**Kick-off: powered oxygen carrier that follows its user on a cord**

Our clinical engineering workshop will build this for the home-oxygen programme, about ten a year. Patients now drag or shoulder their cylinder, and many stop going out. We need a tethered rover: it carries the cylinder and follows a light cord in the user's hand. The cord only guides; it never tows.

**Load.** 2.5 kg of equipment: a cylinder 112 mm in diameter and 226 mm long, and an oxygen saver of 136 × 125 × 32 mm. It must lift out by hand.

**Following**
- Travel at 1.0 m/s, with the user up to 80° to either side of straight ahead.
- At least 0.9 m of cord to draw out, with a pull below 2 N.
- A snagged cord must release below 25 N.
- A broken sensor wire must stop the drives.

**Ground.** Homes, corridors and dry pavements, with ramps of 1 in 12 and single steps of 80 mm. Users will hit kerbs at full speed with the load aboard, and nothing may break.

**Power.** 12 V, one hour at an average of 40 W. Switched off, it must still roll when pushed.

**Size and mass.** At most 750 mm long when rolling straight, 380 mm wide and 400 mm high. Carers lift it into cars, so it should weigh no more than 7.5 kg without the oxygen equipment.

**Service.** Our technicians maintain it with hand tools. The battery must come out without dismantling the frame or the drives.

**Cost.** A middle-priced product: no luxury parts, but reliability comes before the last saving. Processes and suppliers are open.

## Design

**What the ground asks**

At the mass limit the loaded cart is 7.5 + 2.5 = 10 kg. The hardest case is a kerb at 1 m/s. With treads and frame giving about 40 N/mm, the knock is 1.0 × √(40 000 × 10) = 632 N. I take 650 N, backward, at either caster's axle.

The 80 mm step sets the running gear. A caster of 85 mm radius, pushed level against that step, needs √(85² − 5²)/5 = 17 times its own load. No small motor gives that from rest, so the cart must arrive with some speed.

**Keeping the drive wheels on the ground**

Two driven wheels side by side steer by their speed difference, with a twin caster in front and one behind. The wheels stand in a rhombus, so the cart turns about its middle.

On a rigid frame this layout fails. The caster axles are 500 mm apart with the drives midway, so an 80 mm step under the front caster would lift the drive wheels 40 mm into the air. A single rocker on each side cures that, but tilts the caster's swivel axis with it.

I use two parallel links on each side. They turn on the frame at their middle, with the front caster's carrier at one end and the drive unit at the other, 90 mm each way. Equal arms share the load equally, and the swivel stays square to the frame.

The links slope 32° at rest, and one rubber buffer between each pair stops them at about 7° and 68°. At the upper stop they raise the caster 180 × (sin 68° − sin 32°) = 72 mm against the drive wheels. The frame's own pitch adds about 20 mm, enough for the step.

The links are 12 mm square aluminium tube with 1.5 mm walls, on flanged polymer bushes and hardened-and-tempered steel pins. Over the whole travel the centre lines of a pair's two links stay at least 42 mm apart, so 3.3 N m of wheel torque by itself puts 79 N at most along each. The kerb knock is far harder: it acts 143 mm below the lower front pins, so it puts about 650 × 143 / 50 = 1.9 kN along the two upper links together, and more along the lower two.

**A motor that fits inside the wheel**

The gearmotor is 23 + 55 + 11 = 89 mm long without its shaft. Laid along the wheel's axis it would reach into the tray, because only 53 mm lies between the fixed wheel plate's inner face and the tyre's outer face. So it lies flat inside the wheel, along a diameter, and drives through a right angle.

A bevel pair needs both gears set endwise. A straight 10-tooth steel pinion on a 160-tooth acetal face gear needs only the ring set, by a shim under the hub. With the 4.4:1 gearhead the ratio is 70.4:1. A nearly flat battery gives only about 10 of its 12 V, and the motor then turns at 6600 × 10 / 12 = 5500 rpm; a 5.4:1 head would leave 0.83 m/s.

- Speed at 10 V: 5500 / 70.4 = 78 rpm, which on a 250 mm wheel is 1.02 m/s. The processor caps the speed at 1.0 m/s, on which the kerb knock rests.
- Rated torque: 0.028 × 70.4 × 0.8 = 1.6 N m per wheel.
- Peak torque: 0.058 × 70.4 × 0.8 = 3.3 N m at the 3.6 A current limit, or 53 N from both wheels if the tyres grip.

Peak tooth force is 3.3 N m / 0.0795 m = 42 N. A small bearing just beyond the teeth carries the pinion's outer end, so the gearhead's shaft isn't left to take it alone. Each wheel runs on two preloaded 6801 bearings on a fixed steel stub. The tyre is closed-cell foam, which can't puncture, with a rubber band let in to grip a step's edge.

**Casters and tail against the kerb**

Each stem turns in two PTFE-lined bushes, 37 mm between centres. At the front, the lower bush stands 141 mm above the axle. The bending stress in the solid 13.96 mm journal is 650 × 141 / 267 mm³ = 343 MPa, so the stems are quenched and tempered 42CrMo4. The lower bush carries 650 × (141 + 37) / 37 = 3.1 kN.

The front carrier is one 5 mm aluminium sheet bent to a vee, with two rods to keep it from spreading. Its inside bend radius is 7.5 mm, which is gentle enough for 5052-H32. Behind, an 8 mm tail plate carries the caster block, and a stay under each side rail takes the moment into the frame.

**Reading the cord with a light pull**

Steering by tension would make the user pull harder to go faster, and it says nothing about distance. I measure length and direction instead: a spring-wound reel turns a ten-turn potentiometer, and the whole winch swivels and turns a single-turn one.

Nine turns in three layers give 3π × (36 + 38 + 40) = 1074 mm. The 29 N mm spring, at 18 to 20 mm radius, pulls 1.5 to 1.6 N. A pin in a groove stops the swivel at 90° each way. A magnetic clasp in the cord parts at 20 N.

**Tray, battery and wiring**

The rim is 15 mm T-slot profile, and 3 mm ABS panels hang under it as a tub. The cylinder leans at 52° on a sloping foot board and the rear rail, with the saver in front. A 20 mm webbing strap crosses them, each end under one of the tray's side screws; with its quick-release buckle open, both lift out.

I don't want lithium cells beside oxygen, so the battery is a nickel-metal hydride pack, 12 V 5 Ah: ten cells of about 80 g in a plastic case, 0.9 kg in all. Sealed lead-acid is cheaper, but at 1.8 kg it would put the cart 1.1 kg over its limit. The pack needs a charger of its own. It lies low in front. The control box stands above it, across the rails.

Motor and encoder wires are tied to the upper links and run in a slack bow to the wheel plate. The reel's wires arch over the box and the swivel's pass under it, with slack for their movement. Every lead that leaves the box ends in a plug. End resistors make a broken potentiometer wire read out of range, and the processor then drops the drive relay.

**Ten a year: no tooling**

- Flat parts are laser-cut, with accurate holes drilled in jigs. The tray's fixed panels locate by tabs and are glued.
- The carrier and control box are laser-cut and bent.
- Stems, pins and hubs are turned; blocks and the motor mount are milled.
- The hoods, winch housing and spring case are nylon powder prints, since their hollow shapes would be slow to mill.
- Caster wheels, gearmotors, bearings and potentiometers are bought.

**Assembly and service**

Rails and brackets come first, then tail, wired control box, tray, payload strap and rear caster. The drive units follow with their links, then battery, carrier, front caster and winch. The leads are plugged in last.

To change the battery, turn the front caster's wheels forward, then remove the tray's front wall and the battery strap's two screws, and pull off the battery's leads. To open the control box, take the battery out and lift the box off first, because the tyres stand in front of its lower side screws.

**Check against the brief**

- Mass 7.5 kg: missed. The parts add up to an estimated 7.7 kg; metal wheel discs and a carrier and tail meant to stand kerbs are the main causes. Wheel discs and fixed wheel plates, by their volume 0.37 and 0.42 kg the pair, must lose 0.2 kg and what a parking brake adds. How thin they can be and still stand a kerb has to be worked out; the total is then to be weighed.
- Length: met, 670 of 750 mm. Width: met, 334 of 380 mm over the wheels' end caps. Height: met, 356.5 of 400 mm at the winch.
- Payload: it fits, the 136 mm saver between rails 138 mm apart, and lifts out. The strap must hold it against about 2 × 2.5 × 632 / 10 = 316 N: the cart stops hardest at its mass limit, and the strap's own stretch can nearly double the pull. Square to the cylinder that is 316 × cos 38° = 249 N, or about 137 N in each leg of a strap made for 500 N; along the cylinder, 195 N press on the foot board. The strap touches only the saver, whose case must pass on the cylinder's share, 249 × 2.1 / 2.5 = 209 N. Whether the case stands that, and whether the payload stays put in a kerb knock, is to be tested.
- Speed: 1.0 m/s by calculation, even on a nearly flat battery, but with only 2% to spare there, and the foam tyres flatten a little under load; to be tested. In a bend the outer wheel must outrun the cart: the reserve for that has to be worked out, and the gearing made faster if it falls short.
- Ramp: met on torque; grip is to be tested. At 10.2 kg loaded it needs 8.3 N, plus about 3 N of rolling drag, or 0.7 N m per wheel against 1.6. Standing on a ramp is missed: there is no brake, so the cart must not be left on a slope. One hand lever must set a parking brake on both drive wheels, to hold those 8.3 N without power. How its cables and shoes follow the drive units' travel has to be worked out.
- Step of 80 mm: missed from rest. Whether a run-up carries it over is to be tested. Climbing from rest takes a different running gear, because the drive wheels too would need a friction coefficient of √(125² − 45²)/45 = 2.6 on the edge: is that wanted, or will a portable ramp do?
- Kerb: to be tested. The stem holds a single knock by calculation: at 10.2 kg loaded the knock is √(40 000 × 10.2) = 639 N, within the 650 N that I took, and 343 MPa is below the steel's yield of 750 MPa. For repeated knocks it needs a radius in the sharp corner on each side of its collar, and a fatigue sum. The carrier's windows leave two 7 mm strips of its 50 mm web to pass the twist; their stress has to be worked out, and the windows made smaller if it is too high. Carrier, links, tail and the tray's foot board need a trial.
- Cord: length 1.07 m against 0.9 m and swivel 90° against 80° are met by calculation. The spring alone pulls up to 1.6 N, and friction in the potentiometer, bearings and guide adds to that, so the 2 N limit is to be tested, as is release at 20 N.
- Broken sensor wire: provided for in the circuit of both potentiometers, to be tested. The encoders have no such circuit, so the processor drops the drive relay when either signal wire of a powered motor's encoder carries no pulse for 0.2 s, even if the wheel has only stalled; this is also to be tested.
- One hour at 40 W: met with a new battery, by 12 × 5 = 60 Wh; ageing is to be tested.
- Pushing when off: no self-locking gear prevents it, once the parking brake is released; the effort is to be tested.
- Battery access: met; with the caster's wheels forward, 114 mm are free before the tray for a battery 70 mm deep.
- Hand tools: battery, box, wheels and motors are held by screws. How the pressed bearings and bushes are changed has to be worked out.
- Cost: not costed; parts and labour for ten carts must be priced before release.

One more weak spot: a 1.5 mm gap is the only seal between rim and wheel plate, so grit can reach the gears. A felt ring must close it.

The model below has neither the parking brake nor the lighter discs and plates nor the stems' radii nor the felt ring yet. Its release waits for all four, for the open sums, tests and prices above, and for the answer on the step.

design.py (build123d, millimetres) builds the pieces and their assembly, and ends with product, the parts list, where each made piece names the folder of its shop programs. Its other words: bodies: what moves as one, the first standing still; joins: how the copies of a body hold; joints: a tree, each at 0 in the pose drawn; stops: copies that meet at the end of a range; loops: pins that close a linkage; couples: gears, screws, belts and cables; rolls: how it runs on the floor; springs: their two ends; cables: drawn only; order: each copy with the way it comes from, and how far; show: about six seconds of the product at work; along: threaded on before the wire is fixed; yearly: how many are made in a year; spec: the ratings, loads, sizes and flows of such a product; drives: what moves each axis; tools: tool points with their payload. Part 1 of 4:

FILE: design.py
"""Tether-guided oxygen carrier: two in-wheel drives, two twin casters, a parallel bogie and a sensing winch."""
from math import acos, asin, atan2, cos, degrees, hypot, pi, radians, sin, tan

from build123d import *


# x runs from nose to tail, 0 at the drive axis. Left is -y.
LEFT, RIGHT = -1, 1
SIDES = (LEFT, RIGHT)
BASE = (Align.CENTER, Align.CENTER, Align.MIN)
HUNG = (Align.CENTER, Align.CENTER, Align.MAX)

# Threads and bearings
PITCH = {2: 0.4, 3: 0.5, 4: 0.7, 5: 0.8, 6: 1}
CLEAR = {2: 2.4, 3: 3.4, 4: 4.5, 5: 5.5, 6: 6.6}
SUNK = 2.24  # ISO 10642 head, in diameters
RUN_OUT = 3  # pitches drilled past a blind thread
DRILL_POINT = 118
BEARINGS = {"608": (8, 22, 7, 12.5), "684": (4, 9, 4, 5.6), "685": (5, 11, 5, 6.9), "6800": (10, 19, 5, 12.9), "6801": (12, 21, 5, 14.9), "6802": (15, 24, 5, 17.9)}  # bore, outside, width, inner ring
LEAD_IN, SEAT_LEAD_IN = 0.3, 0.5
SEAT_GRIP, SOFT_SEAT_GRIP, DOWEL_GRIP, BUSH_GRIP = 0.01, 0.08, 0.02, 0.05  # interference of a bearing in metal, a bearing in plastics, a dowel, a polymer bush

# Frame of 15 x 15 T-slot profile; a sprung ball keeps each M3 slot nut where it is put
RAIL, RAIL_TOP, RAIL_CORE, RAIL_TAP, RAIL_ROUND = 15, 214, 2.5, 10, 1
SLOT_MOUTH, SLOT_LIP, SLOT_WIDE, SLOT_NUT, SLOT_DEEP, SLOT_FLOOR = 3.4, 1.1, 5.7, 3.6, 5, 3
T_NUT, T_NUT_HOLE, T_NUT_BALL = (9.5, 5.5, 2.4), 3, 2.4
FRAME_FRONT, FRAME_REAR, FRAME_Y = -140, 160, 84
RAIL_Z, RAIL_Y, RAIL_FOOT = RAIL_TOP - RAIL / 2, FRAME_Y - RAIL / 2, RAIL_TOP - RAIL
CROSS_HALF, CROSS_X = FRAME_Y - RAIL, (FRAME_FRONT + RAIL / 2, -89)  # the second cross rail, under the control box
PLATE, TAIL_PLATE = 6, 8  # pivot brackets, tail plate
TAIL_HALF, TAIL_SCREW_Y, TAIL_LEG_Y = 65, (-55, -22, 22, 55), 45
STAY, STAY_TONGUE, STAY_HEEL, STAY_TAP = (60, 24, 10), (24, 8), 14, 10  # a stay under each side rail takes the rear caster's moment
STAY_SCREW_X, STAY_SCREW_Z = (-54, -42), (-6, -18)  # from the rail's lower rear edge
GUSSET, GUSSET_SCREW = (30, 46, 2), (22, 38)  # along the side rail, along the front rail, thick
BRACKET_SCREW_X, BRACKET_REAR, BRACKET_LOBE = (-123, -106), -82, 8

# Parallel bogie
LINK, LINK_WALL, LINK_END, LINK_Y, LINK_SLOPE = 12, 1.5, 7, 101, 32
ARM = 90  # middle pin to either end pin
PIN_GAP, PIN_LEAN = 50, 51
UPPER_PIN = (-98, 219)
LOWER_PIN = (UPPER_PIN[0] - PIN_GAP * cos(radians(PIN_LEAN)), UPPER_PIN[1] - PIN_GAP * sin(radians(PIN_LEAN)))
MIDDLE_PINS = (UPPER_PIN, LOWER_PIN)
FRONT_PINS, REAR_PINS = ([(x + way * ARM * cos(radians(LINK_SLOPE)), z - way * ARM * sin(radians(LINK_SLOPE))) for x, z in MIDDLE_PINS] for way in (-1, 1))
BUSH_BORE, BUSH_D, BUSH_LENGTH, BUSH_FLANGE = 6, 8, 4, 1  # a flanged polymer bush in each wall of the tube
PIN_COLLAR_D, PIN_COLLAR, PIN_HOLE, PIN_PLAY, PIN_FLOAT = 12, 4, 4.1, 0.05, 0.3
BUSH_SPAN = LINK + 2 * BUSH_FLANGE
PIN_LENGTH = PIN_COLLAR + BUSH_SPAN + PIN_FLOAT
BUFFER_AT, BUFFER_D = (-97, 187), 10  # one buffer between the links stops both ways
SIDE_Y = FRAME_Y + PLATE  # outer face of pivot brackets and carrier
TIES_AT, TIE_ROOM = (14, 66), 3  # cable ties on the upper links, behind the middle pin

# Tray
PANEL, TRAY_FRONT, TRAY_FOOT, FLOOR_Z, BACK_SLOPE = 3, -107, 91, 99, 56
POST, POST_SIDE_Z, POST_FRONT_Z = 8, (108, 165), (99, 152)
SIDE_SCREW_X, SIDE_NOTCH_Z = (-72, 60, 136, 153), 174  # the second screw on each side also holds the payload strap
TAB, TAB_PLAY, FLOOR_TAB_X = 20, 0.2, (-75, -5, 50)
WALL_X = TRAY_FRONT + PANEL  # the front wall is the battery's hatch
POST_X, POST_Y = WALL_X + POST / 2, FRAME_Y - POST / 2
BACK_FOOT_X, BACK_LENGTH, BACK_TABS, BACK_NOTCH = 74, 118, (25, 84), (19, 14)  # the notches clear the stays
DRIVER_HOLE = 7  # under each floor screw of the control box
FOOT_SPAN, FOOT_TABS, FOOT_WINDOW = (-62, 49), (-40, 27), 68  # sloping board under the payload

# Payload
TANK_ABOVE, TANK_SLOPE, TANK_D, TANK_NECK_D, TANK_NECK = 27, 52, 112, 26, 71  # its dome starts TANK_ABOVE past the rear rail
TANK_BELOW, TANK_HEEL = 155, 12
TANK_Y = TANK_D / 2 - CROSS_HALF  # it lies against the left rail
SAVER_WIDE, SAVER_THICK, SAVER_BACK, SAVER_LOW, SAVER_HIGH, SAVER_CORNER = 136, 32, 38, 98, 125, 28
SAVER_BEVEL, SAVER_KEYS = (12, 20), (14, 36, 58)
LASH, LASH_WIDE, LASH_Y, LASH_END, LASH_KNEE, LASH_BUCKLE = 1, 20, 71, 10, 28, (32, 7, 26)  # the payload strap; its legs lean inward above the tray's edge

# Battery: nickel-metal hydride, 12 V 5 Ah, ten sub-C cells in a case with 4.8 blades; it lies on its side, blades to the left
BATTERY, BATTERY_PLAY, BLADE_X, BLADE_Y, RIB_HIGH = (70, 101, 90), 0.5, -25, 35, 30
BLADE, BLADE_GRIP, RECEPTACLE, FUSE_HOLDER = (4.8, 0.8, 6), 0.05, (9, 5, 9), (26, 18, 10)
BATTERY_X = WALL_X + BATTERY_PLAY + BATTERY[0] / 2
STRAP_WIDE, STRAP_HALF, STRAP_SCREW_Y, PAD_LENGTH, PAD_FREE, PAD = 20, 72, 66, 45, 3, 2

# Control box
SHEET = 1.5  # also its inside bend radius
BOX_FRONT, BOX_REAR, BOX_HALF, BOX_HIGH, BOX_FLANGE_Y = -96, -38, 64, 86, 82
BOX_NOTCH_Z, BOX_TAB, BOX_TAB_X, BOX_SCREW_X, BOX_SCREW_IN, BOX_GAP = (13, 70), 14, (-92, -44), -68, 7, 0.3
CHASSIS_HALF, CHASSIS_FRONT = BOX_HALF - 3 * SHEET, BOX_FRONT + SHEET + BOX_GAP
ANGLE, ANGLE_WALL, ANGLE_WIDE = 20, 2, 14
MAIN_SWITCH, STOP_SWITCH, LAMP, SWITCH_HOLE, LAMP_HOLE = (-76, 41), (-77, -11), (-87, 38), 6.2, 3.1
LID_GROMMET, FLOOR_GROMMETS = (-80, -33), ((-71, -40), (-71, 40))
GROMMET_HOLE, GROMMET_BORE, GROMMET_LIP, GROMMET_SLIT = 14, 10, 1.2, 0.2  # each hole passes its leads' plugs; the slit grommet goes in after them
CLINCH_HOLE, STANDOFF = 4.2, 8
FLOOR_SCREWS = [(CROSS_X[1], side * 54) for side in SIDES]
CLIP_BASE, CLIP_BORE, CLIP_RISE = 12, 7, 5.5  # self-adhesive cable clips
BOARD, BOARD_Z, BOARD_HOLES = (112, 76, 1.6), 257, (104, 68)
BOARD_X = BOX_REAR - STANDOFF
SOCKETS = {"battery": (40, 29), "main switch": (-38, 31), "lamp": (-27, 31), "stop switch": (-16, 31), "left motor": (39, -31), "right motor": (-39, -31),
           "left encoder": (25, -32), "right encoder": (-25, -32), "reel pot": (7, -32), "yaw pot": (-7, -32)}

# Front carrier and deck
WEB, WEB_FOOT, WEB_HIGH = 5, 221, 50
WEB_BEND = 1.5 * WEB  # inside radius of the carrier's bends, on which the deck stands
NOSE_X, NOSE_HALF, KNEE_X, WEB_HEEL_X, WEB_REAR = -253, 17, -218, -201, -166
WINDOW_D, WINDOW_AT = 36, 0.56
LEDGE_FRONT, LEDGE_Y = -208, 67
WEB_TOP = WEB_FOOT + WEB_HIGH
BRACE_D, BRACE_TAP, BRACES = 10, 13, (FRONT_PINS[1], (-206, 265))  # two rods keep the knees from spreading
WEB_SLANT = (WEB_REAR - WEB_HEEL_X) * tan(radians(PIN_LEAN))
DECK, DECK_FRONT, DECK_REAR, DECK_HALF, DECK_CUT = 2, -234, -147, 85, (18, 23)
DECK_SCREW_X, DECK_SCREW_Y, DECK_HOLE_X, DECK_HOLE_Y = (-201, -183), 77, (-219, -159), 68
DECK_Z = WEB_TOP + WEB_BEND + WEB
DECK_TOP = DECK_Z + DECK

# Casters
CASTER_D, TREAD_WIDE, CORE_D, CASTER_Y, TRAIL = 170, 22, 137, 41, 28
STEM_X, SWIVEL = (-278, 222), (9, -20)  # front, rear
SPOKE_TURN = (48, 20, 14, 40)
BLOCK, BLOCK_NOSE, BLOCK_EDGE, BLOCK_BORE, BLOCK_SCREW, BLOCK_TAP = 26, 21, 3, 16, 6.5, 10
TAIL_BOSS = 13.5  # the tail block's boss reaches so far each way from the stem and one block's height down
STEM_D, SLEEVE_D, SLEEVE_TOP, STEM_TAP = 14, 17, 162, 10
SPIGOT_D, STEM_BORE, STEM_BORE_DEEP, STEM_COLLAR, ABUT_D, ABUT = 12, 8, 92, (20, 2), 12.6, 1
STEM_BUSH, STEM_FLANGE, STEM_SPACER, STEM_GRIP = 12, (22, 1), 25, 0.04  # ISO 3547 wrapped bushes 14 x 16 x 12, the lower one flanged
STEM_SPACER_BORE, STEM_CAP, STEM_FLOAT = 14.5, (15.6, 4), 0.2
SPACER_PLAY, SLIP, NIP = 0.1, 0.04, 0.3  # a shaft ends NIP short, so that its screw clamps the rings
KNUCKLE_WIDE, KNUCKLE_Z, KNUCKLE_HIGH, KNUCKLE_NOSE, KNUCKLE_BOSS, KNUCKLE_ROUND = 22, 90, 22, 11, 12, 7
CASTER_Z = CASTER_D / 2
AXLE_D, AXLE_GROOVE_D, AXLE_GROOVE, AXLE_TAP, CORE_WEB, CORE_WEB_D = 12, 10.5, 4.4, 10, 3, 18
AXLE_SHOULDER, BEARING_SPAN = CASTER_Y - TREAD_WIDE / 2, 2 * BEARINGS["608"][2] + CORE_WEB
SPOKES, SPOKE_GROOVE, SPOKE_GROOVE_DEEP, HUB_R, FELLOE_R, WINDOW_APEX, WINDOW_HALF, WINDOW_DRAFT = 5, (4, 9), 1.5, 23, 60, 18, 29, 3
TREAD_KEY, TREAD_KEY_WIDE, DIMPLES, DIMPLE_TURN, DIMPLE_R, DIMPLE_HALF, DIMPLE_DEEP = 1.5, 16, 20, 7.5, 4, 22, 1
CAP_D, CAP_THICK, CAP_SEAT_D, CAP_SPIGOT, CAP_BORE, CAP_GRIP = 35, 1.5, 31, 4.5, 28, 0.08
HOOD_X, HOOD_HIGH, HOOD_WIDE, HOOD_WALL, HOOD_FLOOR, HOOD_ROUND, HOOD_TAP = (12, 58), 43, 30, 2, 4, 10, 8

# Drive wheels
DRIVE_D, TYRE_WIDE, TYRE_ROUND, TYRE_FACE, RIM_D, WHEEL_TURN = 250, 50, 6.5, 165, 186, 63
DRIVE_Z = DRIVE_D / 2
TYRE_BAND, TYRE_BAND_WIDE, TYRE_BAND_PROUD, TYRE_BAND_BUTT = 1.5, 36, 0.5, 0.3  # a rubber band, let into the foam, grips the edge of a step
SHIELD, SHIELD_D, SHIELD_AT, SEAL_GAP, SHIELD_GROMMET, SHIELD_CLIP = 3, 182, 112, 1.5, (5, 68), (2, 46)
MOUNT_AT, MOTOR_AT, MOUNT_HIGH = SHIELD_AT + SHIELD, 129.5, 28
MOUNT_TAIL, MOUNT_HALF, MOUNT_SLOT, MOUNT_WALL, MOUNT_ROUND, MOUNT_TAP = -18, 20.5, 29, 3, 3.5, 8
MOUNT_SCREW_Y, MOUNT_FOOT_X, STUB_SCREW_X, MOUNT_WINDOW_X, MOUNT_WINDOW = 17.5, (-11, 44), (-11, 11), 31, 16
KEEL_HALF, KEEL_HIGH, PEDESTAL_X, PEDESTAL, PEDESTAL_HIGH, PEDESTAL_BORE = 6, 6.5, 84, 5, 20.5, 8.4  # the mount reaches under the pinion to its outboard bearing
DOWEL, DOWEL_PLAY = (3, 8), 0.02
GEARHEAD_X, GEARHEAD, MOTOR, ENCODER = 55, (22, 23), (25, 55), (25, 11)  # diameter, length
GEARHEAD_PILOT, GEARHEAD_PCD, GEARHEAD_SHAFT, GEARHEAD_FLAT = (14, 2), 19, (4, 15), 0.5
MODULE, PINION_TEETH, RING_TEETH, PRESSURE, PROFILE_SHIFT = 1, 10, 160, 25, 0.4
BACKLASH, CROWN = 0.15, 0.015  # both come off the ring's teeth; the crowning keeps the contact off their ends
PINION_X, PINION_HUB, PINION_NECK, PINION_FACE, PINION_TIP_D, PINION_ROOT_GAP, PINION_BORE = 59, (12, 6.5), (8, 10), 8, 12.5, 0.56, 12
RING_BORE, RING_FACE_D, RING_THICK, RING_FLANGE, RING_ADDENDUM, RING_GAP_DEEP, RING_PCD, RING_SCREWS = 152, 166, 8, 4, 0.6, 2, 172, 8
RING_AT = MOTOR_AT + MODULE * PINION_TEETH / 2 - RING_ADDENDUM + RING_THICK
RIM_AT, RIM_TOP, RIM_BORE, RIM_LEDGE_D, RIM_TAP, RIM_PLAY = MOUNT_AT + SEAL_GAP, 161, 180, 166, 8, 0.1
DISC_AT, DISC_THICK, DISC_PCD, DISC_SCREWS, RIBS, RIB, DISH_R, DISH_DEEP, DISH_ROUND = 158, 6, 176, 4, 8, 4, (23, 80), 4.5, 4.5
STUB_AT, STUB_D, STUB_FLANGE, STUB_ABUT_D, STUB_TAP = MOUNT_AT + MOUNT_HIGH, 48, 3, 14.5, 10
HUB_AT, HUB_BARREL_D, HUB_FLANGE_D, HUB_FLANGE, HUB_NOSE_D, HUB_WEB, HUB_WEB_D, HUB_PCD, HUB_SCREWS = STUB_AT + STUB_FLANGE + ABUT, 27, 44, 3, 25, 6, 18.5, 36, 4
HUB_SPAN = 2 * BEARINGS["6801"][2] + HUB_WEB
HUB_PRELOAD = 0.03  # the spacer is so much shorter than the web, which takes the play out of the pair of bearings
END_CAP_D, END_CAP, END_CAP_EDGE = 20.5, 4, 1
SHIM = 0.3  # a pack of 0 to 0.6 sets the backlash to 0.1 to 0.2
RATIO = RING_TEETH / PINION_TEETH
REFLECTOR, REFLECTOR_R = (8, 16, 0.5), 85

# Winch
YAW_X, YAW_RANGE = -180, 90
YAW_BASE, YAW_BASE_ROUND, YAW_SPIGOT, YAW_BASE_BORE = (60, 68, 7), 8, (23, 9), 15
STOP_R, STOP_PIN, STOP_GROOVE = 25, DOWEL, (4, 4)
TABLE_Z, TABLE, TABLE_FRONT, TABLE_REAR, TABLE_HALF, TABLE_CUT, TABLE_TAIL = DECK_TOP + 8, 7, -33, 28, 31, 6, (42, 9)
TABLE_TOP, CLAMP, CLAMP_SCREWS, CLAMP_GAP = TABLE_Z + TABLE, 2, (44, 48), 0.5
COLLAR, COLLAR_D, YAW_BORE_DEEP, GRIP, KNURL_GRIP = 6, 18, 14, 0.03, 0.08
YAW_FOOT = DECK_TOP - YAW_SPIGOT[1] - COLLAR
SHELL_R, SHELL_TAIL, SHELL_TAIL_R, SHELL_TOP, SHELL_WALL, SHELL_EDGE = 24.5, 30, 7, DECK_TOP + 71, 2, 2.5
SHELL_LIP, SHELL_LIP_THICK, LIP_RECESS, LIP_PLAY, SHELL_HOLE, SHELL_BOSS = 2.5, 1.9, 1.5, 0.3, 8.5, (15, 8)  # the lip stands proud, so the clamp plate bears on it
LEAD_HOLE, LEAD_BORE, LEAD_NOTCH, LEAD_AT, LEAD_TURN, GLUE_GAP = 5, 2.6, 4, (12, DECK_TOP + 22), -27, 0.1  # the lead's hole is open to the housing's foot
SHELL_SCREW_AT, SHELL_SCREW_TAP = (17, DECK_TOP + 62), 6  # like LEAD_AT: along the housing's left flank, and z
EYE_Z, EYE_D, EYE_HEAD, EYE_SHANK, EYE_BORE, EYE_FLARE, EYE_SEAT = DECK_TOP + 48, 11, 5, (6, 1.4), 2, 3.4, 24
ROD_D, ROD_LENGTH, ROD_Y, ROD_Z, ROD_STUD, ROD_RELIEF, ROD_TAP = 6, 44, 8, DECK_TOP + 11, 7, (2.3, 1.5), 8
GUIDE, GUIDE_Z, GUIDE_HOLE_Z, GUIDE_HOLE, GUIDE_FLARE, EYELET_BORE = (3, 28, 63), DECK_TOP + 6, (DECK_TOP + 50, DECK_TOP + 62), 4, 5, 2.4
POT_D, POT_BUSH, POT_SHAFT, POT_NUT, REEL_POT, YAW_POT = 22, (9.5, 8), (6.35, 20.6), (12.7, 2.4), 19, 13  # 3/8-32 bush, 1/4 inch shaft
POT_BORE, YAW_CROSS_HOLE = 6.4, 3.1
POT_PLATE, POT_PILLAR, PILLAR_Y, PILLAR_D, WIRE_ROOM = (16, 42, 2), 20, 17, 5, 1.5
HOLDER_D, HOLDER_BOSS_D, HOLDER_BORE, HOLDER_HOLE, HOLDER_HIGH = 44.6, 27, 22, 9.6, 10  # the reel's lower bearing and its potentiometer sit in one turned piece
REEL_FLANGE_D, REEL_FLANGE_TOP, DRUM_D, DRUM, ARBOR_D, ARBOR = 44, EYE_Z + 5, 35, 3.2, 14, 9  # a deep, narrow groove in the eye's plane needs no level wind
CORD, REEL_TURNS, REEL_PAID = 1, 9, 1.5  # the cord ends half a turn inside each stop of the ten-turn potentiometer; turns paid out as drawn
KNOT_D, KNOT_DEEP, KNOT_R, ANCHOR_D, ANCHOR_DEEP = 5, 5, 13, 1.5, 5
REEL_RECESS, REEL_BORE, REEL_SHOULDER_D, REEL_ABUT_D, REEL_TAP = (10.5, 3.5), (6.8, 16.5), 17, 6.6, 7  # recess and bore clear the potentiometer's bush and shaft
DRIVE_PIN, DRIVE_PIN_PAST, DRIVE_PIN_PLAY = (2, 20), 5, 0.05  # it lies across the shaft's flat, and passes torque but no side load
CASE_BORE, CASE_DEEP, CASE_HIGH, CASE_HOLE, CASE_PLAY, CASE_PILLAR, CASE_PILLAR_X = 39, 8.5, 12.5, 16, 0.2, 40, 27
BAND, BAND_WIDE, BAND_WOUND, BAND_STORED = 0.12, 8, 3.3, 3  # 4.3 m of band; its packs on the arbor and in the case, as drawn
KEYHOLE_D, KEYHOLE_DEEP, KEYHOLE_IN, KEYHOLE_TURN, SPRING_EYE_D = 2.5, 9.5, 1.1, 20, 2.3  # each end of the band is rolled to an eye, which drops into a keyhole
CASE_KEYHOLE_D = 2.7  # wider in the sintered case than in the drilled arbor; its mouth is narrower than the eye


def polar(r, angle):
    return r * cos(radians(angle)), r * sin(radians(angle))


def outline(corners, plane=Plane.XY):
    """A polygon as a sketch. A third number at a corner chamfers it, or rounds it if negative."""
    with BuildSketch(plane) as sketch:
        with BuildLine():
            Polyline(*[c[:2] for c in corners], close=True)
        make_face()
        for x, y, size in (c for c in corners if len(c) == 3):
            corner = sketch.vertices().sort_by_distance((x, y, 0))[0]
            chamfer(corner, size) if size > 0 else fillet(corner, -size)
    return sketch.sketch


def section(*corners):
    """Half the section of a turned piece, from (diameter, z) corners."""
    return outline([(c[0] / 2, *c[1:]) for c in corners], Plane.XZ)


def point_length(d):
    return d / 2 / tan(radians(DRILL_POINT / 2))


def blind_hole(d, depth, thread=None):
    """Drills down from each current location; with thread, d is tapped to depth."""
    core, deep = (d - PITCH[d], depth + RUN_OUT * PITCH[d]) if thread else (d, depth)
    steps = [(d, -depth), (core, -depth)] if thread else []
    shape = Solid.revolve(section((0, 0), (d, 0), *steps, (core, -deep), (0, -deep - point_length(core))).face(), 360, Axis.Z)
    add(shape, mode=Mode.SUBTRACT)


def facing(point, z, x=None):
    """The place at point whose z axis points along z."""
    return Location(Plane(point, x or ((0, 1, 0) if abs(z[0]) > 0.9 else (1, 0, 0)), z))


# ---------------------------------------------------------------- frame and tray

def rail_section():
    top = RAIL / 2
    half = [(SLOT_MOUTH / 2, top), (SLOT_MOUTH / 2, top - SLOT_LIP), (SLOT_WIDE / 2, top - SLOT_LIP), (SLOT_WIDE / 2, top - SLOT_NUT), (SLOT_FLOOR / 2, top - SLOT_DEEP)]
    slot = outline([(-x, y) for x, y in half] + half[::-1])
    with BuildSketch() as sketch:
        RectangleRounded(RAIL, RAIL, RAIL_ROUND)
        Circle(RAIL_CORE / 2, mode=Mode.SUBTRACT)
        with PolarLocations(0, 4):
            add(slot, mode=Mode.SUBTRACT)
    return sketch.sketch


def make_side_rail():
    length = FRAME_REAR - FRAME_FRONT
    with BuildPart() as rail:
        extrude(rail_section(), length)
        with Locations(*[facing((RAIL / 2, 0, x - FRAME_FRONT), (1, 0, 0)) for x in CROSS_X]):
            Hole(CLEAR[3] / 2)
        with Locations((0, 0, length)):
            Hole(3 / 2, RAIL_TAP)
    return rail.part


def make_cross_rail():
    with BuildPart() as rail:
        extrude(rail_section(), 2 * CROSS_HALF)
        with Locations((0, 0, 0), (0, 0, 2 * CROSS_HALF)):
            Hole(3 / 2, RAIL_TAP)
        with Locations(*[facing((0, RAIL / 2, CROSS_HALF + y), (0, 1, 0)) for _, y in FLOOR_SCREWS]):
            Hole(CLEAR[3] / 2)
    return rail.part


def make_rear_rail():
    with BuildPart() as rail:
        extrude(rail_section(), 2 * CROSS_HALF)
    return rail.part


TAIL_BLOCK_HOLES = [(side * BLOCK_SCREW, BLOCK / 2 + way * BLOCK_SCREW) for side in SIDES for way in (-1, 1)]  # a square of screws keeps the block from twisting
STAY_HOLES = [(side * RAIL_Y, z) for side in SIDES for z in STAY_SCREW_Z]


def make_tail_plate():
    half = [(TAIL_LEG_Y, 0, -6), (CROSS_HALF, -STAY[1], -3), (FRAME_Y, -STAY[1], -3), (FRAME_Y, RAIL, -1), (TAIL_HALF, RAIL, -2), (TAIL_HALF, BLOCK, -2)]
    with BuildPart() as plate:
        extrude(outline(half + [(-x, *rest) for x, *rest in half[::-1]]), TAIL_PLATE)
        with Locations(*[(y, RAIL / 2) for y in (-RAIL_Y, *TAIL_SCREW_Y, RAIL_Y)]):
            Hole(CLEAR[3] / 2)
        with Locations(*STAY_HOLES):
            Hole(CLEAR[4] / 2)
        with Locations(*[(*at, TAIL_PLATE) for at in TAIL_BLOCK_HOLES]):
            CounterSinkHole(CLEAR[4] / 2, SUNK * 4 / 2, counter_sink_angle=90)
    return plate.part


def stay_profile():
    (length, high, _), (tongue, thin) = STAY, STAY_TONGUE
    return outline([(0, 0), (-length, 0), (-length, -thin, -2), (tongue - length, -thin, -6), (-STAY_HEEL, -high, -6), (0, -high)])


def make_tail_stay():
    """Its top lies under the side rail, its heel on the tail plate."""
    with BuildPart() as stay:
        extrude(stay_profile(), STAY[2] / 2, both=True)
        with Locations(*[facing((x, 0, 0), (0, 1, 0)) for x in STAY_SCREW_X]):
            Hole(CLEAR[3] / 2)
        with Locations(*[facing((0, z, 0), (1, 0, 0)) for z in STAY_SCREW_Z]):
            blind_hole(4, STAY_TAP, thread=True)
    return stay.part


GUSSET_HOLES = [(GUSSET_SCREW[0], RAIL / 2), (RAIL / 2, GUSSET_SCREW[1])]


def make_gusset():
    length, wide, thick = GUSSET
    with BuildPart() as gusset:
        extrude(outline([(0, 0, -1), (length, 0, -1), (length, RAIL, -2), (RAIL, wide, -2), (0, wide, -1)]), thick)
        with Locations(*GUSSET_HOLES):
            Hole(CLEAR[3] / 2)
    return gusset.part


def from_pivot(*points):
    return [(x - UPPER_PIN[0], z - UPPER_PIN[1], *rest) for x, z, *rest in points]


def make_pivot_bracket():
    lobe, (low_x, low_z), (stop_x, stop_z), (top_x, top_z) = BRACKET_LOBE, LOWER_PIN, BUFFER_AT, UPPER_PIN
    corners = [(FRAME_FRONT, RAIL_TOP, -2), (FRAME_FRONT, low_z - lobe, -7), (low_x + lobe, low_z - lobe, -7), (stop_x - 1.5 * lobe, RAIL_FOOT - lobe / 2, -3),
               (stop_x - lobe, stop_z - lobe, -7), (BRACKET_REAR, stop_z - lobe, -7), (BRACKET_REAR, RAIL_TOP, -4), (top_x + lobe, top_z + lobe, -7), (top_x - lobe, top_z + lobe, -7), (top_x - 2 * lobe, RAIL_TOP, -4)]
    with BuildPart() as bracket:
        extrude(outline(from_pivot(*corners)), PLATE, dir=(0, 0, 1))
        with Locations(*from_pivot(*[(x, RAIL_Z) for x in (*CROSS_X, *BRACKET_SCREW_X)])):
            Hole(CLEAR[3] / 2)
        with Locations(*from_pivot(*MIDDLE_PINS, BUFFER_AT)):
            Hole(PIN_HOLE / 2)
    return bracket.part


def make_corner_post():
    with BuildPart() as post:
        Box(POST, POST, SIDE_NOTCH_Z - TRAY_FOOT, align=BASE)
        with Locations(*[facing((0, 0, z - TRAY_FOOT), (0, 1, 0)) for z in POST_SIDE_Z], *[facing((0, 0, z - TRAY_FOOT), (1, 0, 0)) for z in POST_FRONT_Z]):
            Hole(3 / 2)
    return post.part


# Each tabbed panel lies with its x along the tray's side, its y across and its upper face at z = 0.
TANK = Pos(FRAME_REAR - RAIL + RAIL_ROUND, TANK_Y, RAIL_TOP - RAIL_ROUND) * Rot(0, 90 - TANK_SLOPE, 0) * Pos(-TANK_D / 2 - RAIL_ROUND, 0, TANK_ABOVE)
FLOOR = Pos(0, 0, FLOOR_Z)
BACK = Pos(BACK_FOOT_X, 0, FLOOR_Z + PANEL * cos(radians(BACK_SLOPE))) * Rot(0, -BACK_SLOPE, 0)
BATTERY_RIB = Pos(BATTERY_X + BATTERY[0] / 2 + BATTERY_PLAY, 0, FLOOR_Z) * Rot(0, -90, 0)
FOOT = TANK * Pos(0, -TANK_Y, -TANK_BELOW) * Rot(0, 0, 180)


def tabbed(start, end, tabs):
    with BuildSketch() as sketch:
        with Locations(((start + end) / 2, 0)):
            Rectangle(end - start, 2 * FRAME_Y)
        with Locations(*[(x, 0) for x in tabs]):
            Rectangle(TAB, 2 * (FRAME_Y + PANEL))
    return sketch.sketch


def make_tray_floor():
    with BuildPart() as floor:
        extrude(tabbed(WALL_X + TAB_PLAY, BACK_FOOT_X + 2 * PANEL, FLOOR_TAB_X), -PANEL)
        with Locations(*[(POST_X, side * POST_Y) for side in SIDES]):
            Box(POST + 2 * TAB_PLAY, POST + 2 * TAB_PLAY, PANEL, align=HUNG, mode=Mode.SUBTRACT)
        with Locations(*[(BATTERY_X, side * STRAP_SCREW_Y) for side in SIDES]):
            Hole(CLEAR[3] / 2)
        with Locations(*FLOOR_SCREWS):
            Hole(DRIVER_HOLE / 2)
    return floor.part


def make_tray_back():
    with BuildPart() as back:
        extrude(tabbed(0, BACK_LENGTH, BACK_TABS), -PANEL)
        with Locations(*[(BACK_LENGTH, side * FRAME_Y) for side in SIDES]):
            Box(2 * BACK_NOTCH[0], 2 * BACK_NOTCH[1], PANEL, align=HUNG, mode=Mode.SUBTRACT)
    return back.part


def make_tray_foot():
    with BuildPart() as foot:
        extrude(tabbed(*FOOT_SPAN, FOOT_TABS), -PANEL)
        with Locations((0, -TANK_Y)):
            Hole(FOOT_WINDOW / 2)
    return foot.part


def make_tray_rib():
    with BuildPart() as rib:
        extrude(tabbed(0, RIB_HIGH, [RIB_HIGH / 2]), -PANEL)
    return rib.part


def make_tray_front():
    with BuildPart() as front:
        Box(2 * (FRAME_Y - 2 * TAB_PLAY), RAIL_FOOT - TRAY_FOOT - 1, PANEL, align=(Align.CENTER, Align.MIN, Align.MIN))
        with Locations(*[(side * POST_Y, z - TRAY_FOOT) for side in SIDES for z in POST_FRONT_Z]):
            Hole(CLEAR[3] / 2)
    return front.part


def make_tray_side():
    notch_x = BRACKET_REAR + 1
    heel_x = FRAME_REAR - (RAIL_Z - TRAY_FOOT) / tan(radians(BACK_SLOPE)) + 4
    corners = [(TRAY_FRONT, TRAY_FOOT, -2), (heel_x, TRAY_FOOT, -6), (FRAME_REAR, RAIL_Z - 6, -6), (FRAME_REAR, RAIL_TOP), (notch_x, RAIL_TOP), (notch_x, SIDE_NOTCH_Z, -6), (TRAY_FRONT, SIDE_NOTCH_Z, -2)]
    panels = (FLOOR, 0, FLOOR_TAB_X), (BACK, BACK_SLOPE, BACK_TABS), (FOOT, TANK_SLOPE + 90, FOOT_TABS), (BATTERY_RIB, 90, [RIB_HIGH / 2])
    slots = [(place * Pos(x, 0, -PANEL / 2), turn) for place, turn, tabs in panels for x in tabs]
    with BuildPart() as side:
        extrude(outline(corners), PANEL)
        with Locations(*[Pos(place.position.X, place.position.Z) * Rot(0, 0, turn) for place, turn in slots]):
            Box(TAB + TAB_PLAY, PANEL + TAB_PLAY, PANEL, align=BASE, mode=Mode.SUBTRACT)
        with Locations(*[(x, RAIL_Z) for x in SIDE_SCREW_X], *[(POST_X, z) for z in POST_SIDE_Z]):
            Hole(CLEAR[3] / 2)
    return side.part


def folded(line, t, plane=Plane.XY, radius=SHEET):
    """The section of a sheet t thick, bent at this inside radius along a centre line."""
    with BuildSketch(plane) as sketch:
        with BuildLine() as centre:
            FilletPolyline(*line, radius=radius + t / 2)
        path = centre.wire()
        add(Face(path.offset_2d(t / 2, kind=Kind.INTERSECTION)))
        for end, way in ((0, -1), (1, 1)):
            with Locations(Pos(path @ end) * Rot(0, 0, degrees(atan2((path % end).Y * way, (path % end).X * way)))):
                Rectangle(t, 2 * t, align=(Align.MIN, Align.CENTER), mode=Mode.SUBTRACT)
    return sketch.sketch


def hat(half, leg, high):
    """The centre line of a hat section whose feet lie on 0."""
    side = [(half, SHEET / 2), (leg - SHEET / 2, SHEET / 2), (leg - SHEET / 2, high - SHEET / 2)]
    return side + [(-x, y) for x, y in side[::-1]]


STRAP_LINE = hat(STRAP_HALF, BATTERY[1] / 2 + PAD + SHEET, BATTERY[2] + PAD + SHEET)


def make_battery_strap():
    with BuildPart() as strap:
        extrude(folded(STRAP_LINE, SHEET, Plane.XZ), STRAP_WIDE / 2, both=True)
        with Locations(*[(side * STRAP_SCREW_Y, 0) for side in SIDES]):
            Hole(CLINCH_HOLE / 2)
    return strap.part


def make_battery_pad():
    with BuildPart() as pad:
        with BuildSketch():
            RectangleRounded(STRAP_WIDE, PAD_LENGTH, 2)
        extrude(amount=PAD_FREE)
    return pad.part


# ---------------------------------------------------------------- control box

COVER_LINE = hat(BOX_FLANGE_Y, BOX_HALF, BOX_REAR - BOX_FRONT)
CHASSIS_LINE = [(CHASSIS_FRONT - BOX_REAR, SHEET / 2), (-SHEET / 2, SHEET / 2), (-SHEET / 2, BOX_HIGH - SHEET / 2), (CHASSIS_FRONT - BOX_REAR, BOX_HIGH - SHEET / 2)]
TAB_Y = BOX_HALF - 1.5 * SHEET
TAB_LINES = [[(-TAB_Y, tip), (-TAB_Y, root), (TAB_Y, root), (TAB_Y, tip)] for root, tip in ((SHEET / 2, BOX_TAB), (BOX_HIGH - SHEET / 2, BOX_HIGH - BOX_TAB))]
CHASSIS_HOLES = [(MAIN_SWITCH, BOX_HIGH, SWITCH_HOLE), (STOP_SWITCH, BOX_HIGH, SWITCH_HOLE), (LAMP, BOX_HIGH, LAMP_HOLE), (LID_GROMMET, BOX_HIGH, GROMMET_HOLE), *[(at, 0, GROMMET_HOLE) for at in FLOOR_GROMMETS]]
BOX_SCREW_Z = (BOX_SCREW_IN, BOX_HIGH - BOX_SCREW_IN)
BOARD_SCREWS = [(i * BOARD_HOLES[0] / 2, j * BOARD_HOLES[1] / 2) for i in (-1, 1) for j in (-1, 1)]


def make_box_cover():
    """Front, sides and flanges. Its y runs forward from the back of the box."""
    with BuildPart() as cover:
        extrude(folded(COVER_LINE, SHEET), BOX_HIGH, dir=(0, 0, 1))
        with BuildSketch(Plane.XZ):
            with Locations(*[(side * BOX_FLANGE_Y, z) for side in SIDES for z in BOX_NOTCH_Z]):
                SlotCenterToCenter(2 * (BOX_FLANGE_Y - RAIL_Y), CLEAR[3])
        extrude(amount=-SHEET, mode=Mode.SUBTRACT)
        with Locations(*[facing((0, BOX_REAR - BOX_SCREW_X, z), (1, 0, 0)) for z in BOX_SCREW_Z]):
            Hole(CLEAR[3] / 2)
    return cover.part


def make_box_chassis():
    """Lid, back and floor with four tabs. The origin is the middle of the back's lower edge."""
    with BuildPart() as chassis:
        extrude(folded(CHASSIS_LINE, SHEET, Plane.XZ), CHASSIS_HALF, both=True)
        for line in TAB_LINES:
            extrude(folded(line, SHEET, Plane.YZ.offset(BOX_TAB_X[0] - BOX_REAR)), BOX_TAB_X[1] - BOX_TAB_X[0], dir=(1, 0, 0))
        for (x, y), z, d in CHASSIS_HOLES:
            with Locations((x - BOX_REAR, y, z)):
                Hole(d / 2, 2 * SHEET)
        with Locations(*[facing((BOX_SCREW_X - BOX_REAR, 0, z), (0, 1, 0)) for z in BOX_SCREW_Z], *[facing((0, y, BOARD_Z - RAIL_TOP + z), (1, 0, 0)) for y, z in BOARD_SCREWS]):
            Hole(CLINCH_HOLE / 2)
        with Locations(*[(x - BOX_REAR, y) for x, y in FLOOR_SCREWS]):
            Hole(CLINCH_HOLE / 2, 2 * SHEET)
    return chassis.part


def make_box_bracket():
    with BuildPart() as bracket:
        extrude(outline([(0, 0), (ANGLE, 0), (ANGLE, ANGLE_WALL), (ANGLE_WALL, ANGLE_WALL), (ANGLE_WALL, ANGLE), (0, ANGLE)]), ANGLE_WIDE / 2, both=True)
        with Locations(facing((BOX_NOTCH_Z[0], 0, 0), (0, 1, 0)), facing((0, BOX_NOTCH_Z[0], 0), (1, 0, 0))):
            Hole(CLEAR[3] / 2)
    return bracket.part


def make_control_board():
    with BuildPart() as board:
        Box(*BOARD, align=BASE)
        with Locations(*BOARD_SCREWS):
            Hole(3.2 / 2)
    return board.part


# ---------------------------------------------------------------- bogie and carrier

def make_link():
    with BuildPart() as link:
        with BuildSketch(Plane.YZ):
            Rectangle(LINK, LINK)
            Rectangle(LINK - 2 * LINK_WALL, LINK - 2 * LINK_WALL, mode=Mode.SUBTRACT)
        extrude(amount=ARM + LINK_END, both=True)
        with GridLocations(ARM, 0, 3, 1):
            Hole(BUSH_D / 2)
    return link.part


def make_link_pin():
    journal = BUSH_BORE - PIN_PLAY
    with BuildPart() as pin:
        revolve(section((PIN_HOLE, 0), (PIN_COLLAR_D, 0), (PIN_COLLAR_D, PIN_COLLAR, LEAD_IN), (journal, PIN_COLLAR), (journal, PIN_LENGTH, LEAD_IN), (PIN_HOLE, PIN_LENGTH)), Axis.Z)
    return pin.part


def carrier_line():
    """The carrier's centre line in plan, from the left heel round the nose, which is at the origin."""
    run, rise = KNEE_X - NOSE_X, SIDE_Y - NOSE_HALF
    bend = atan2(run, rise)
    side = [(WEB / 2, NOSE_HALF - WEB / 2 * tan(bend / 2)), (run + WEB / 2 * tan((pi / 2 - bend) / 2), SIDE_Y - WEB / 2), (WEB_REAR - NOSE_X, SIDE_Y - WEB / 2)]
    return [(x, -y) for x, y in side[::-1]] + side


def ledge_line(side):
    y, z = side * (SIDE_Y - WEB / 2), WEB_HIGH + WEB_BEND + WEB / 2
    return [(y, WEB_HIGH - WEB), (y, z), (side * LEDGE_Y, z)]


WINDOW = (WINDOW_AT * (KNEE_X - NOSE_X), NOSE_HALF + WINDOW_AT * (SIDE_Y - NOSE_HALF))
NOSE_HOLES = [(way * BLOCK_SCREW, z) for z in (BLOCK / 2, 1.5 * BLOCK) for way in (-1, 1)]


def make_carrier():
    run, rise, rear, heel = KNEE_X - NOSE_X, SIDE_Y - NOSE_HALF, WEB_REAR - NOSE_X, WEB_HEEL_X - NOSE_X
    with BuildPart() as carrier:
        extrude(folded(carrier_line(), WEB, radius=WEB_BEND), WEB_HIGH, dir=(0, 0, 1))
        extrude(outline([(heel, 0), (rear, 0), (rear, WEB_SLANT)], Plane.XZ), SIDE_Y, both=True, mode=Mode.SUBTRACT)
        for side in SIDES:
            extrude(folded(ledge_line(side), WEB, Plane.YZ.offset(rear), WEB_BEND), WEB_REAR - LEDGE_FRONT, dir=(-1, 0, 0))
            with Locations(facing((WINDOW[0], side * WINDOW[1], WEB_HIGH / 2), (-rise, side * run, 0), (0, 0, 1))):
                Hole(WINDOW_D / 2, 2 * WEB)
            with Locations(*[(x - NOSE_X, side * DECK_SCREW_Y, DECK_Z - WEB_FOOT) for x in DECK_SCREW_X]):
                Hole(3 / 2, WEB)
        with Locations(*[facing((x - NOSE_X, 0, z - WEB_FOOT), (0, 1, 0)) for x, z in FRONT_PINS]):
            Hole(PIN_HOLE / 2)
        with Locations(*[facing((0, y, z), (1, 0, 0)) for y, z in NOSE_HOLES]):
            Hole(CLEAR[4] / 2, 2 * WEB)
        with Locations(*[facing((BRACES[1][0] - NOSE_X, side * SIDE_Y, BRACES[1][1] - WEB_FOOT), (0, side, 0)) for side in SIDES]):
            CounterSinkHole(CLEAR[4] / 2, SUNK * 4 / 2, WEB, counter_sink_angle=90)
    return carrier.part


BRACE_HALF = SIDE_Y - WEB


def make_brace():
    with BuildPart() as brace:
        Cylinder(BRACE_D / 2, 2 * BRACE_HALF)
        with Locations((0, 0, BRACE_HALF), Pos(0, 0, -BRACE_HALF) * Rot(180, 0, 0)):
            blind_hole(4, BRACE_TAP, thread=True)
    return brace.part


DECK_SCREWS = [(x - YAW_X, side * DECK_SCREW_Y) for side in SIDES for x in DECK_SCREW_X]


def make_deck():
    front, rear = DECK_FRONT - YAW_X, DECK_REAR - YAW_X
    half = [(rear, DECK_HALF, -1), (front + DECK_CUT[0], DECK_HALF, -6), (front, DECK_HALF - DECK_CUT[1], -6)]
    with BuildPart() as deck:
        extrude(outline(half + [(x, -y, r) for x, y, r in half[::-1]]), DECK)
        Hole(YAW_SPIGOT[0] / 2 + 0.1)
        with Locations(*[(0, side * PILLAR_Y) for side in SIDES], *[(x - YAW_X, side * DECK_HOLE_Y) for x in DECK_HOLE_X for side in SIDES]):
            Hole(CLEAR[3] / 2)
        with Locations(*[(*at, DECK) for at in DECK_SCREWS]):
            CounterSinkHole(CLEAR[3] / 2, SUNK * 3 / 2, counter_sink_angle=90)
    return deck.part


# ---------------------------------------------------------------- casters

NOSE_REACH, TAIL_REACH = NOSE_X - STEM_X[0], STEM_X[1] - FRAME_REAR - TAIL_PLATE


def nose_profile():
    """A stem block from the side: the stem at x = 0, the bolted face at its reach, a round nose."""
    with BuildSketch(Plane.XZ) as sketch:
        with BuildLine():
            nose = BLOCK / 2 - BLOCK_NOSE
            Polyline((nose, 0), (NOSE_REACH, 0), (NOSE_REACH, BLOCK), (nose, BLOCK))
            ThreePointArc((nose, BLOCK), (-BLOCK_NOSE, BLOCK / 2), (nose, 0))
        make_face()
    return sketch.sketch


def tail_profile():
    return outline([(-TAIL_BOSS, -BLOCK, -4), (TAIL_BOSS, -BLOCK, -4), (TAIL_BOSS, 0, -7), (TAIL_REACH, 0), (TAIL_REACH, BLOCK), (-BLOCK_NOSE, BLOCK, -BLOCK / 2)], Plane.XZ)


def lead_in(d):
    """Chamfers the mouth of a bore of this diameter at each current location."""
    add(Solid.make_cone(d / 2 - SEAT_LEAD_IN, d / 2 + SEAT_LEAD_IN, 2 * SEAT_LEAD_IN, Plane.XY.offset(-2 * SEAT_LEAD_IN)), mode=Mode.SUBTRACT)


def stem_block(profile, reach, foot, holes):
    with BuildPart() as block:
        extrude(profile, BLOCK / 2, both=True)
        fillet([e for e in block.edges() if abs(abs(e.center().Y) - BLOCK / 2) < 0.01 and e.center().X < reach - 1], BLOCK_EDGE)
        Hole(BLOCK_BORE / 2)
        with Locations((0, 0, BLOCK), Pos(0, 0, foot) * Rot(180, 0, 0)):
            lead_in(BLOCK_BORE)
        with Locations(*[facing((reach, y, z), (1, 0, 0)) for y, z in holes]):
            blind_hole(4, BLOCK_TAP, thread=True)
    return block.part


def make_nose_block():
    """Two stand one on the other; the stem spacer, pressed through both, puts their bores in line."""
    return stem_block(nose_profile(), NOSE_REACH, 0, NOSE_HOLES[:2])


def make_tail_block():
    return stem_block(tail_profile(), TAIL_REACH, -BLOCK, TAIL_BLOCK_HOLES)


STEM_SEAT = [foot - STEM_FLANGE[1] for foot in (WEB_FOOT, RAIL_FOOT - BLOCK)]  # underside of the lower bush: front, rear
STEM_STACK = 2 * STEM_BUSH + STEM_SPACER + STEM_FLOAT


def stem(end):
    seat, sleeve, journal, (collar_d, collar) = STEM_SEAT[end] - KNUCKLE_Z, SLEEVE_TOP - KNUCKLE_Z, STEM_D - SLIP, STEM_COLLAR
    top, spigot = seat + STEM_STACK, SPIGOT_D - SLIP
    with BuildPart() as part:
        revolve(section((0, 0), (spigot, 0, 0.5), (spigot, KNUCKLE_HIGH), (SLEEVE_D, KNUCKLE_HIGH), (SLEEVE_D, sleeve), (STEM_D, sleeve), (STEM_D, seat - collar),
                        (collar_d, seat - collar), (collar_d, seat), (journal, seat), (journal, top, 1), (0, top)), Axis.Z)
        with Locations((0, 0, top)):
            blind_hole(5, STEM_TAP, thread=True)
        with Locations(Rot(180, 0, 0)):
            blind_hole(STEM_BORE, STEM_BORE_DEEP)
        with Locations(facing((0, 0, KNUCKLE_HIGH / 2), (0, 1, 0))):
            Hole(PIN_HOLE / 2)
    return part.part


def make_front_stem():
    return stem(0)


def make_rear_stem():
    return stem(1)


def spacer(bearing, outside, length):
    bore = BEARINGS[bearing][0] + SPACER_PLAY
    with BuildPart() as part:
        revolve(section((bore, 0), (outside, 0), (outside, length), (bore, length)), Axis.Z)
    return part.part


def make_stem_spacer():
    """Both bushes are pressed home against it."""
    bore, outside = STEM_SPACER_BORE, BLOCK_BORE + STEM_GRIP
    with BuildPart() as part:
        revolve(section((bore, 0), (outside, 0, LEAD_IN), (outside, STEM_SPACER, LEAD_IN), (bore, STEM_SPACER)), Axis.Z)
    return part.part


def make_stem_cap():
    d, high = STEM_CAP
    with BuildPart() as cap:
        revolve(section((0, 0), (d, 0), (d, high, LEAD_IN), (0, high)), Axis.Z)
        with Locations((0, 0, high)):
            CounterSinkHole(CLEAR[5] / 2, SUNK * 5 / 2, counter_sink_angle=90)
    return cap.part


def make_wheel_spacer():
    return spacer("608", AXLE_D, CORE_WEB)


def make_hub_spacer():
    return spacer("6801", STUB_ABUT_D, HUB_WEB - HUB_PRELOAD)


AXLE_DROP = CASTER_Z - KNUCKLE_Z


def knuckle_profile():
    rear, foot, r = TRAIL + KNUCKLE_BOSS, AXLE_DROP - KNUCKLE_BOSS, -KNUCKLE_ROUND
    return outline([(-KNUCKLE_NOSE, 0, -2), (KNUCKLE_NOSE - 1, 0, r), (TRAIL - KNUCKLE_ROUND, foot, r), (rear, foot, r), (rear, KNUCKLE_HIGH, -2), (-KNUCKLE_NOSE, KNUCKLE_HIGH, -2)], Plane.XZ)


def make_knuckle():
    with BuildPart() as knuckle:
        extrude(knuckle_profile(), KNUCKLE_WIDE / 2, both=True)
        Hole(SPIGOT_D / 2)
        with Locations(facing((TRAIL, 0, AXLE_DROP), (0, 1, 0))):
            Hole(AXLE_D / 2)
        with Locations(facing((0, 0, KNUCKLE_HIGH / 2), (0, 1, 0))):
            Hole(PIN_HOLE / 2)
        with Locations((TRAIL, 0, KNUCKLE_HIGH)):
            blind_hole(4, HOOD_TAP, thread=True)
        with Locations(facing((TRAIL + KNUCKLE_BOSS, 0, AXLE_DROP), (1, 0, 0))):
            Hole(4 / 2, KNUCKLE_BOSS)
    return knuckle.part


def make_hood():
    """The blue hood between the twin wheels: a hollow shell with a lip on each side of the knuckle."""
    (front, rear), wall, heel = HOOD_X, HOOD_WALL, TRAIL + KNUCKLE_BOSS
    shape = lambda t, floor: outline([(front + t, floor), (heel, floor), (rear - t, HOOD_HIGH / 2, t - HOOD_ROUND), (rear - t, HOOD_HIGH - HOOD_ROUND - t, t - HOOD_ROUND), (front + t, HOOD_HIGH - t, t - HOOD_ROUND)], Plane.XZ)
    with BuildPart() as hood:
        extrude(shape(0, -HOOD_FLOOR), HOOD_WIDE / 2, both=True)
        fillet([e for e in hood.edges() if abs(abs(e.center().Y) - HOOD_WIDE / 2) < 0.01 and e.center().Z > 0], wall)
        extrude(shape(wall, HOOD_FLOOR), HOOD_WIDE / 2 - wall, both=True, mode=Mode.SUBTRACT)
        Box(4 * rear, KNUCKLE_WIDE + 0.4, 2 * HOOD_FLOOR, align=HUNG, mode=Mode.SUBTRACT)
        with Locations((TRAIL, 0, HOOD_HIGH)):
            CounterBoreHole(CLEAR[4] / 2, 4.25, HOOD_HIGH - HOOD_FLOOR)
    return hood.part


AXLE_END = AXLE_SHOULDER + BEARING_SPAN - NIP

def make_caster_axle():
    body, journal = AXLE_D - SLIP, BEARINGS["608"][0]
    half = [(AXLE_GROOVE_D, AXLE_GROOVE / 2), (body, AXLE_GROOVE / 2), (body, AXLE_SHOULDER, LEAD_IN), (journal, AXLE_SHOULDER), (journal, AXLE_END, LEAD_IN), (0, AXLE_END)]
    with BuildPart() as axle:
        revolve(section(*[(d, -z, *rest) for d, z, *rest in half[::-1]], *half), Axis.Z)
        with Locations((0, 0, AXLE_END), Pos(0, 0, -AXLE_END) * Rot(180, 0, 0)):
            blind_hole(5, AXLE_TAP, thread=True)
    return axle.part


def spoke_window(inset, z):
    """One rounded three-cornered window between two spokes."""
    rim, apex = FELLOE_R - inset, (WINDOW_APEX + 1.5 * inset, 0)
    ends = [polar(rim, way * (WINDOW_HALF - 1.5 * inset)) for way in (-1, 1)]
    with BuildSketch(Plane.XY.offset(z)) as sketch:
        with BuildLine():
            Polyline(ends[1], apex, ends[0])
            ThreePointArc(ends[0], (rim, 0), ends[1])
        make_face()
        fillet(sketch.vertices().sort_by(Axis.X)[0], 9 - inset)
        fillet(sketch.vertices().sort_by_distance((*ends[0], 0))[:1] + sketch.vertices().sort_by_distance((*ends[1], 0))[:1], 6 - inset / 2)
    return sketch.sketch


def make_caster_core():
    """The moulded centre of a bought pushchair wheel, with five grooved spokes. The outer face is +z."""
    # The pockets and ribs that core it out are left out
    h, key, (_, seat, wide, _) = TREAD_WIDE / 2, TREAD_KEY_WIDE / 2, BEARINGS["608"]
    seat, cap, keyed = seat - SOFT_SEAT_GRIP, CAP_SEAT_D, CORE_D - 2 * TREAD_KEY
    low, high, mouth, land = wide - h, wide - h + CORE_WEB, BEARING_SPAN - h, key - TREAD_KEY
    with BuildPart() as core:
        revolve(section((seat, -h), (CORE_D, -h), (CORE_D, -key), (keyed, -land), (keyed, land), (CORE_D, key), (CORE_D, h),
                        (cap, h, 0.5), (cap, mouth), (seat, mouth), (seat, high), (CORE_WEB_D, high), (CORE_WEB_D, low), (seat, low)), Axis.Z)
        window = Solid.make_loft([spoke_window(inset, z).wire() for inset, z in ((0, -h), (WINDOW_DRAFT, 0), (0, h))], ruled=True)
        with PolarLocations(0, SPOKES, 180 / SPOKES):
            add(window, mode=Mode.SUBTRACT)
        narrow, broad = SPOKE_GROOVE
        groove = outline([(HUB_R, -narrow / 2, -1.5), (FELLOE_R + 3, -broad / 2, -2), (FELLOE_R + 3, broad / 2, -2), (HUB_R, narrow / 2, -1.5)])
        for way in (-1, 1):
            with BuildSketch(Plane.XY.offset(way * h)):
                with PolarLocations(0, SPOKES):
                    add(groove)
            extrude(amount=-way * SPOKE_GROOVE_DEEP, mode=Mode.SUBTRACT)
    return core.part


def make_caster_tread():
    h, key, seat, crown = TREAD_WIDE / 2, TREAD_KEY_WIDE / 2, CORE_D / 2, CASTER_D / 2 - TREAD_WIDE / 2
    with BuildPart() as tread:
        with BuildSketch(Plane.XZ):
            with BuildLine():
                Polyline((crown, h), (seat, h), (seat, key), (seat - TREAD_KEY, key - TREAD_KEY), (seat - TREAD_KEY, TREAD_KEY - key), (seat, -key), (seat, -h), (crown, -h))
                ThreePointArc((crown, -h), (crown + h, 0), (crown, h))
            make_face()
        revolve(axis=Axis.Z)
        out, up = polar(h + DIMPLE_R - DIMPLE_DEEP, 45)
        dimple = Solid.revolve(Face(Wire([Edge.make_three_point_arc((0, 0, -DIMPLE_HALF), (DIMPLE_R, 0, 0), (0, 0, DIMPLE_HALF)), Edge.make_line((0, 0, DIMPLE_HALF), (0, 0, -DIMPLE_HALF))])), 360, Axis.Z)
        for way in (-1, 1):
            with PolarLocations(0, DIMPLES, DIMPLE_TURN):
                add(facing((crown + out, 0, way * up), (0, 1, 0), (1, 0, way)) * dimple, mode=Mode.SUBTRACT)
    return tread.part


def make_wheel_cap():
    """A blade under its chamfered rim lifts it off."""
    spigot = CAP_SEAT_D + CAP_GRIP
    with BuildPart() as cap:
        revolve(section((0, 0), (CAP_BORE, 0), (CAP_BORE, -CAP_SPIGOT), (spigot, -CAP_SPIGOT, 0.5), (spigot, 0), (CAP_D, 0, 0.5), (CAP_D, CAP_THICK, 0.5), (0, CAP_THICK)), Axis.Z)
    return cap.part


# ---------------------------------------------------------------- drive wheels

MOUNT_FEET = [(x, way * MOUNT_SCREW_Y) for x in MOUNT_FOOT_X for way in (-1, 1)]
STUB_SCREWS = [(x, way * MOUNT_SCREW_Y) for x in STUB_SCREW_X for way in (-1, 1)]
HUB_HOLES = [polar(HUB_PCD / 2, 360 * k / HUB_SCREWS) for k in range(HUB_SCREWS)]
DISC_HOLES = [polar(DISC_PCD / 2, 360 * k / DISC_SCREWS) for k in range(DISC_SCREWS)]
RING_HOLES = [polar(RING_PCD / 2, 360 * (k + 0.5) / RING_SCREWS) for k in range(RING_SCREWS)]
GEARHEAD_SCREWS = [polar(GEARHEAD_PCD / 2, a) for a in (0, 120, 240)]
DOWELS = [(0, way * MOUNT_SCREW_Y) for way in (-1, 1)]
DOWEL_DEEP = DOWEL[1] - STUB_FLANGE


def make_wheel_plate():
    with BuildPart() as plate:
        Cylinder(SHIELD_D / 2, SHIELD, align=BASE)
        with Locations(*[(x, z - DRIVE_Z) for x, z in REAR_PINS]):
            Hole(PIN_HOLE / 2)
        with Locations(*MOUNT_FEET):
            Hole(CLEAR[3] / 2)
        with Locations(SHIELD_GROMMET):
            Hole(GROMMET_HOLE / 2)
    return plate.part


def mount_profile():
    nose = GEARHEAD_X + MOUNT_WALL
    half = [(GEARHEAD_X, MOUNT_SLOT / 2, -MOUNT_ROUND), (MOUNT_TAIL, MOUNT_SLOT / 2, -1), (MOUNT_TAIL, MOUNT_HALF, -1), (nose, MOUNT_HALF, -MOUNT_ROUND), (nose, KEEL_HALF, -MOUNT_ROUND),
            (PEDESTAL_X + PEDESTAL, KEEL_HALF, -1)]
    return outline([(x, -y, r) for x, y, r in half] + half[::-1])


def make_motor_mount():
    """A fork round the motor, which lies across the wheel's axis; the stub axle bridges its two legs, and its keel carries the pinion's outboard bearing."""
    nose, axis, (_, seat, wide, _) = GEARHEAD_X + MOUNT_WALL, MOTOR_AT - MOUNT_AT, BEARINGS["684"]
    above_keel = [(nose, KEEL_HIGH), (PEDESTAL_X, KEEL_HIGH), (PEDESTAL_X, PEDESTAL_HIGH), (PEDESTAL_X + PEDESTAL, PEDESTAL_HIGH), (PEDESTAL_X + PEDESTAL, MOUNT_HIGH), (nose, MOUNT_HIGH)]
    with BuildPart() as mount:
        extrude(mount_profile(), MOUNT_HIGH, dir=(0, 0, 1))
        extrude(outline(above_keel, Plane.XZ), MOUNT_HALF, both=True, mode=Mode.SUBTRACT)
        with Locations(*[(x, y, MOUNT_HIGH) for x, y in STUB_SCREWS], *[Pos(x, y) * Rot(180, 0, 0) for x, y in MOUNT_FEET]):
            blind_hole(3, MOUNT_TAP, thread=True)
        with Locations(facing((MOUNT_WINDOW_X, 0, axis), (0, 1, 0))):
            Hole(MOUNT_WINDOW / 2)
        with Locations(*[(x, y, MOUNT_HIGH) for x, y in DOWELS]):
            blind_hole(DOWEL[0] - DOWEL_GRIP, DOWEL_DEEP + 1)
        with Locations(facing((GEARHEAD_X, 0, axis), (-1, 0, 0), (0, 0, 1))):
            Hole(GEARHEAD_PILOT[0] / 2, MOUNT_WALL)
            lead_in(GEARHEAD_PILOT[0])
            with Locations(*GEARHEAD_SCREWS):
                Hole(CLEAR[2] / 2, MOUNT_WALL)
        with Locations(facing((PEDESTAL_X, 0, axis), (-1, 0, 0))):
            Hole((seat - SEAT_GRIP) / 2, wide)
            Hole(PEDESTAL_BORE / 2, PEDESTAL)
            lead_in(seat)
    return mount.part


STUB_SEAT = STUB_FLANGE + ABUT - SHIM
STUB_TOP = STUB_SEAT + HUB_SPAN - NIP
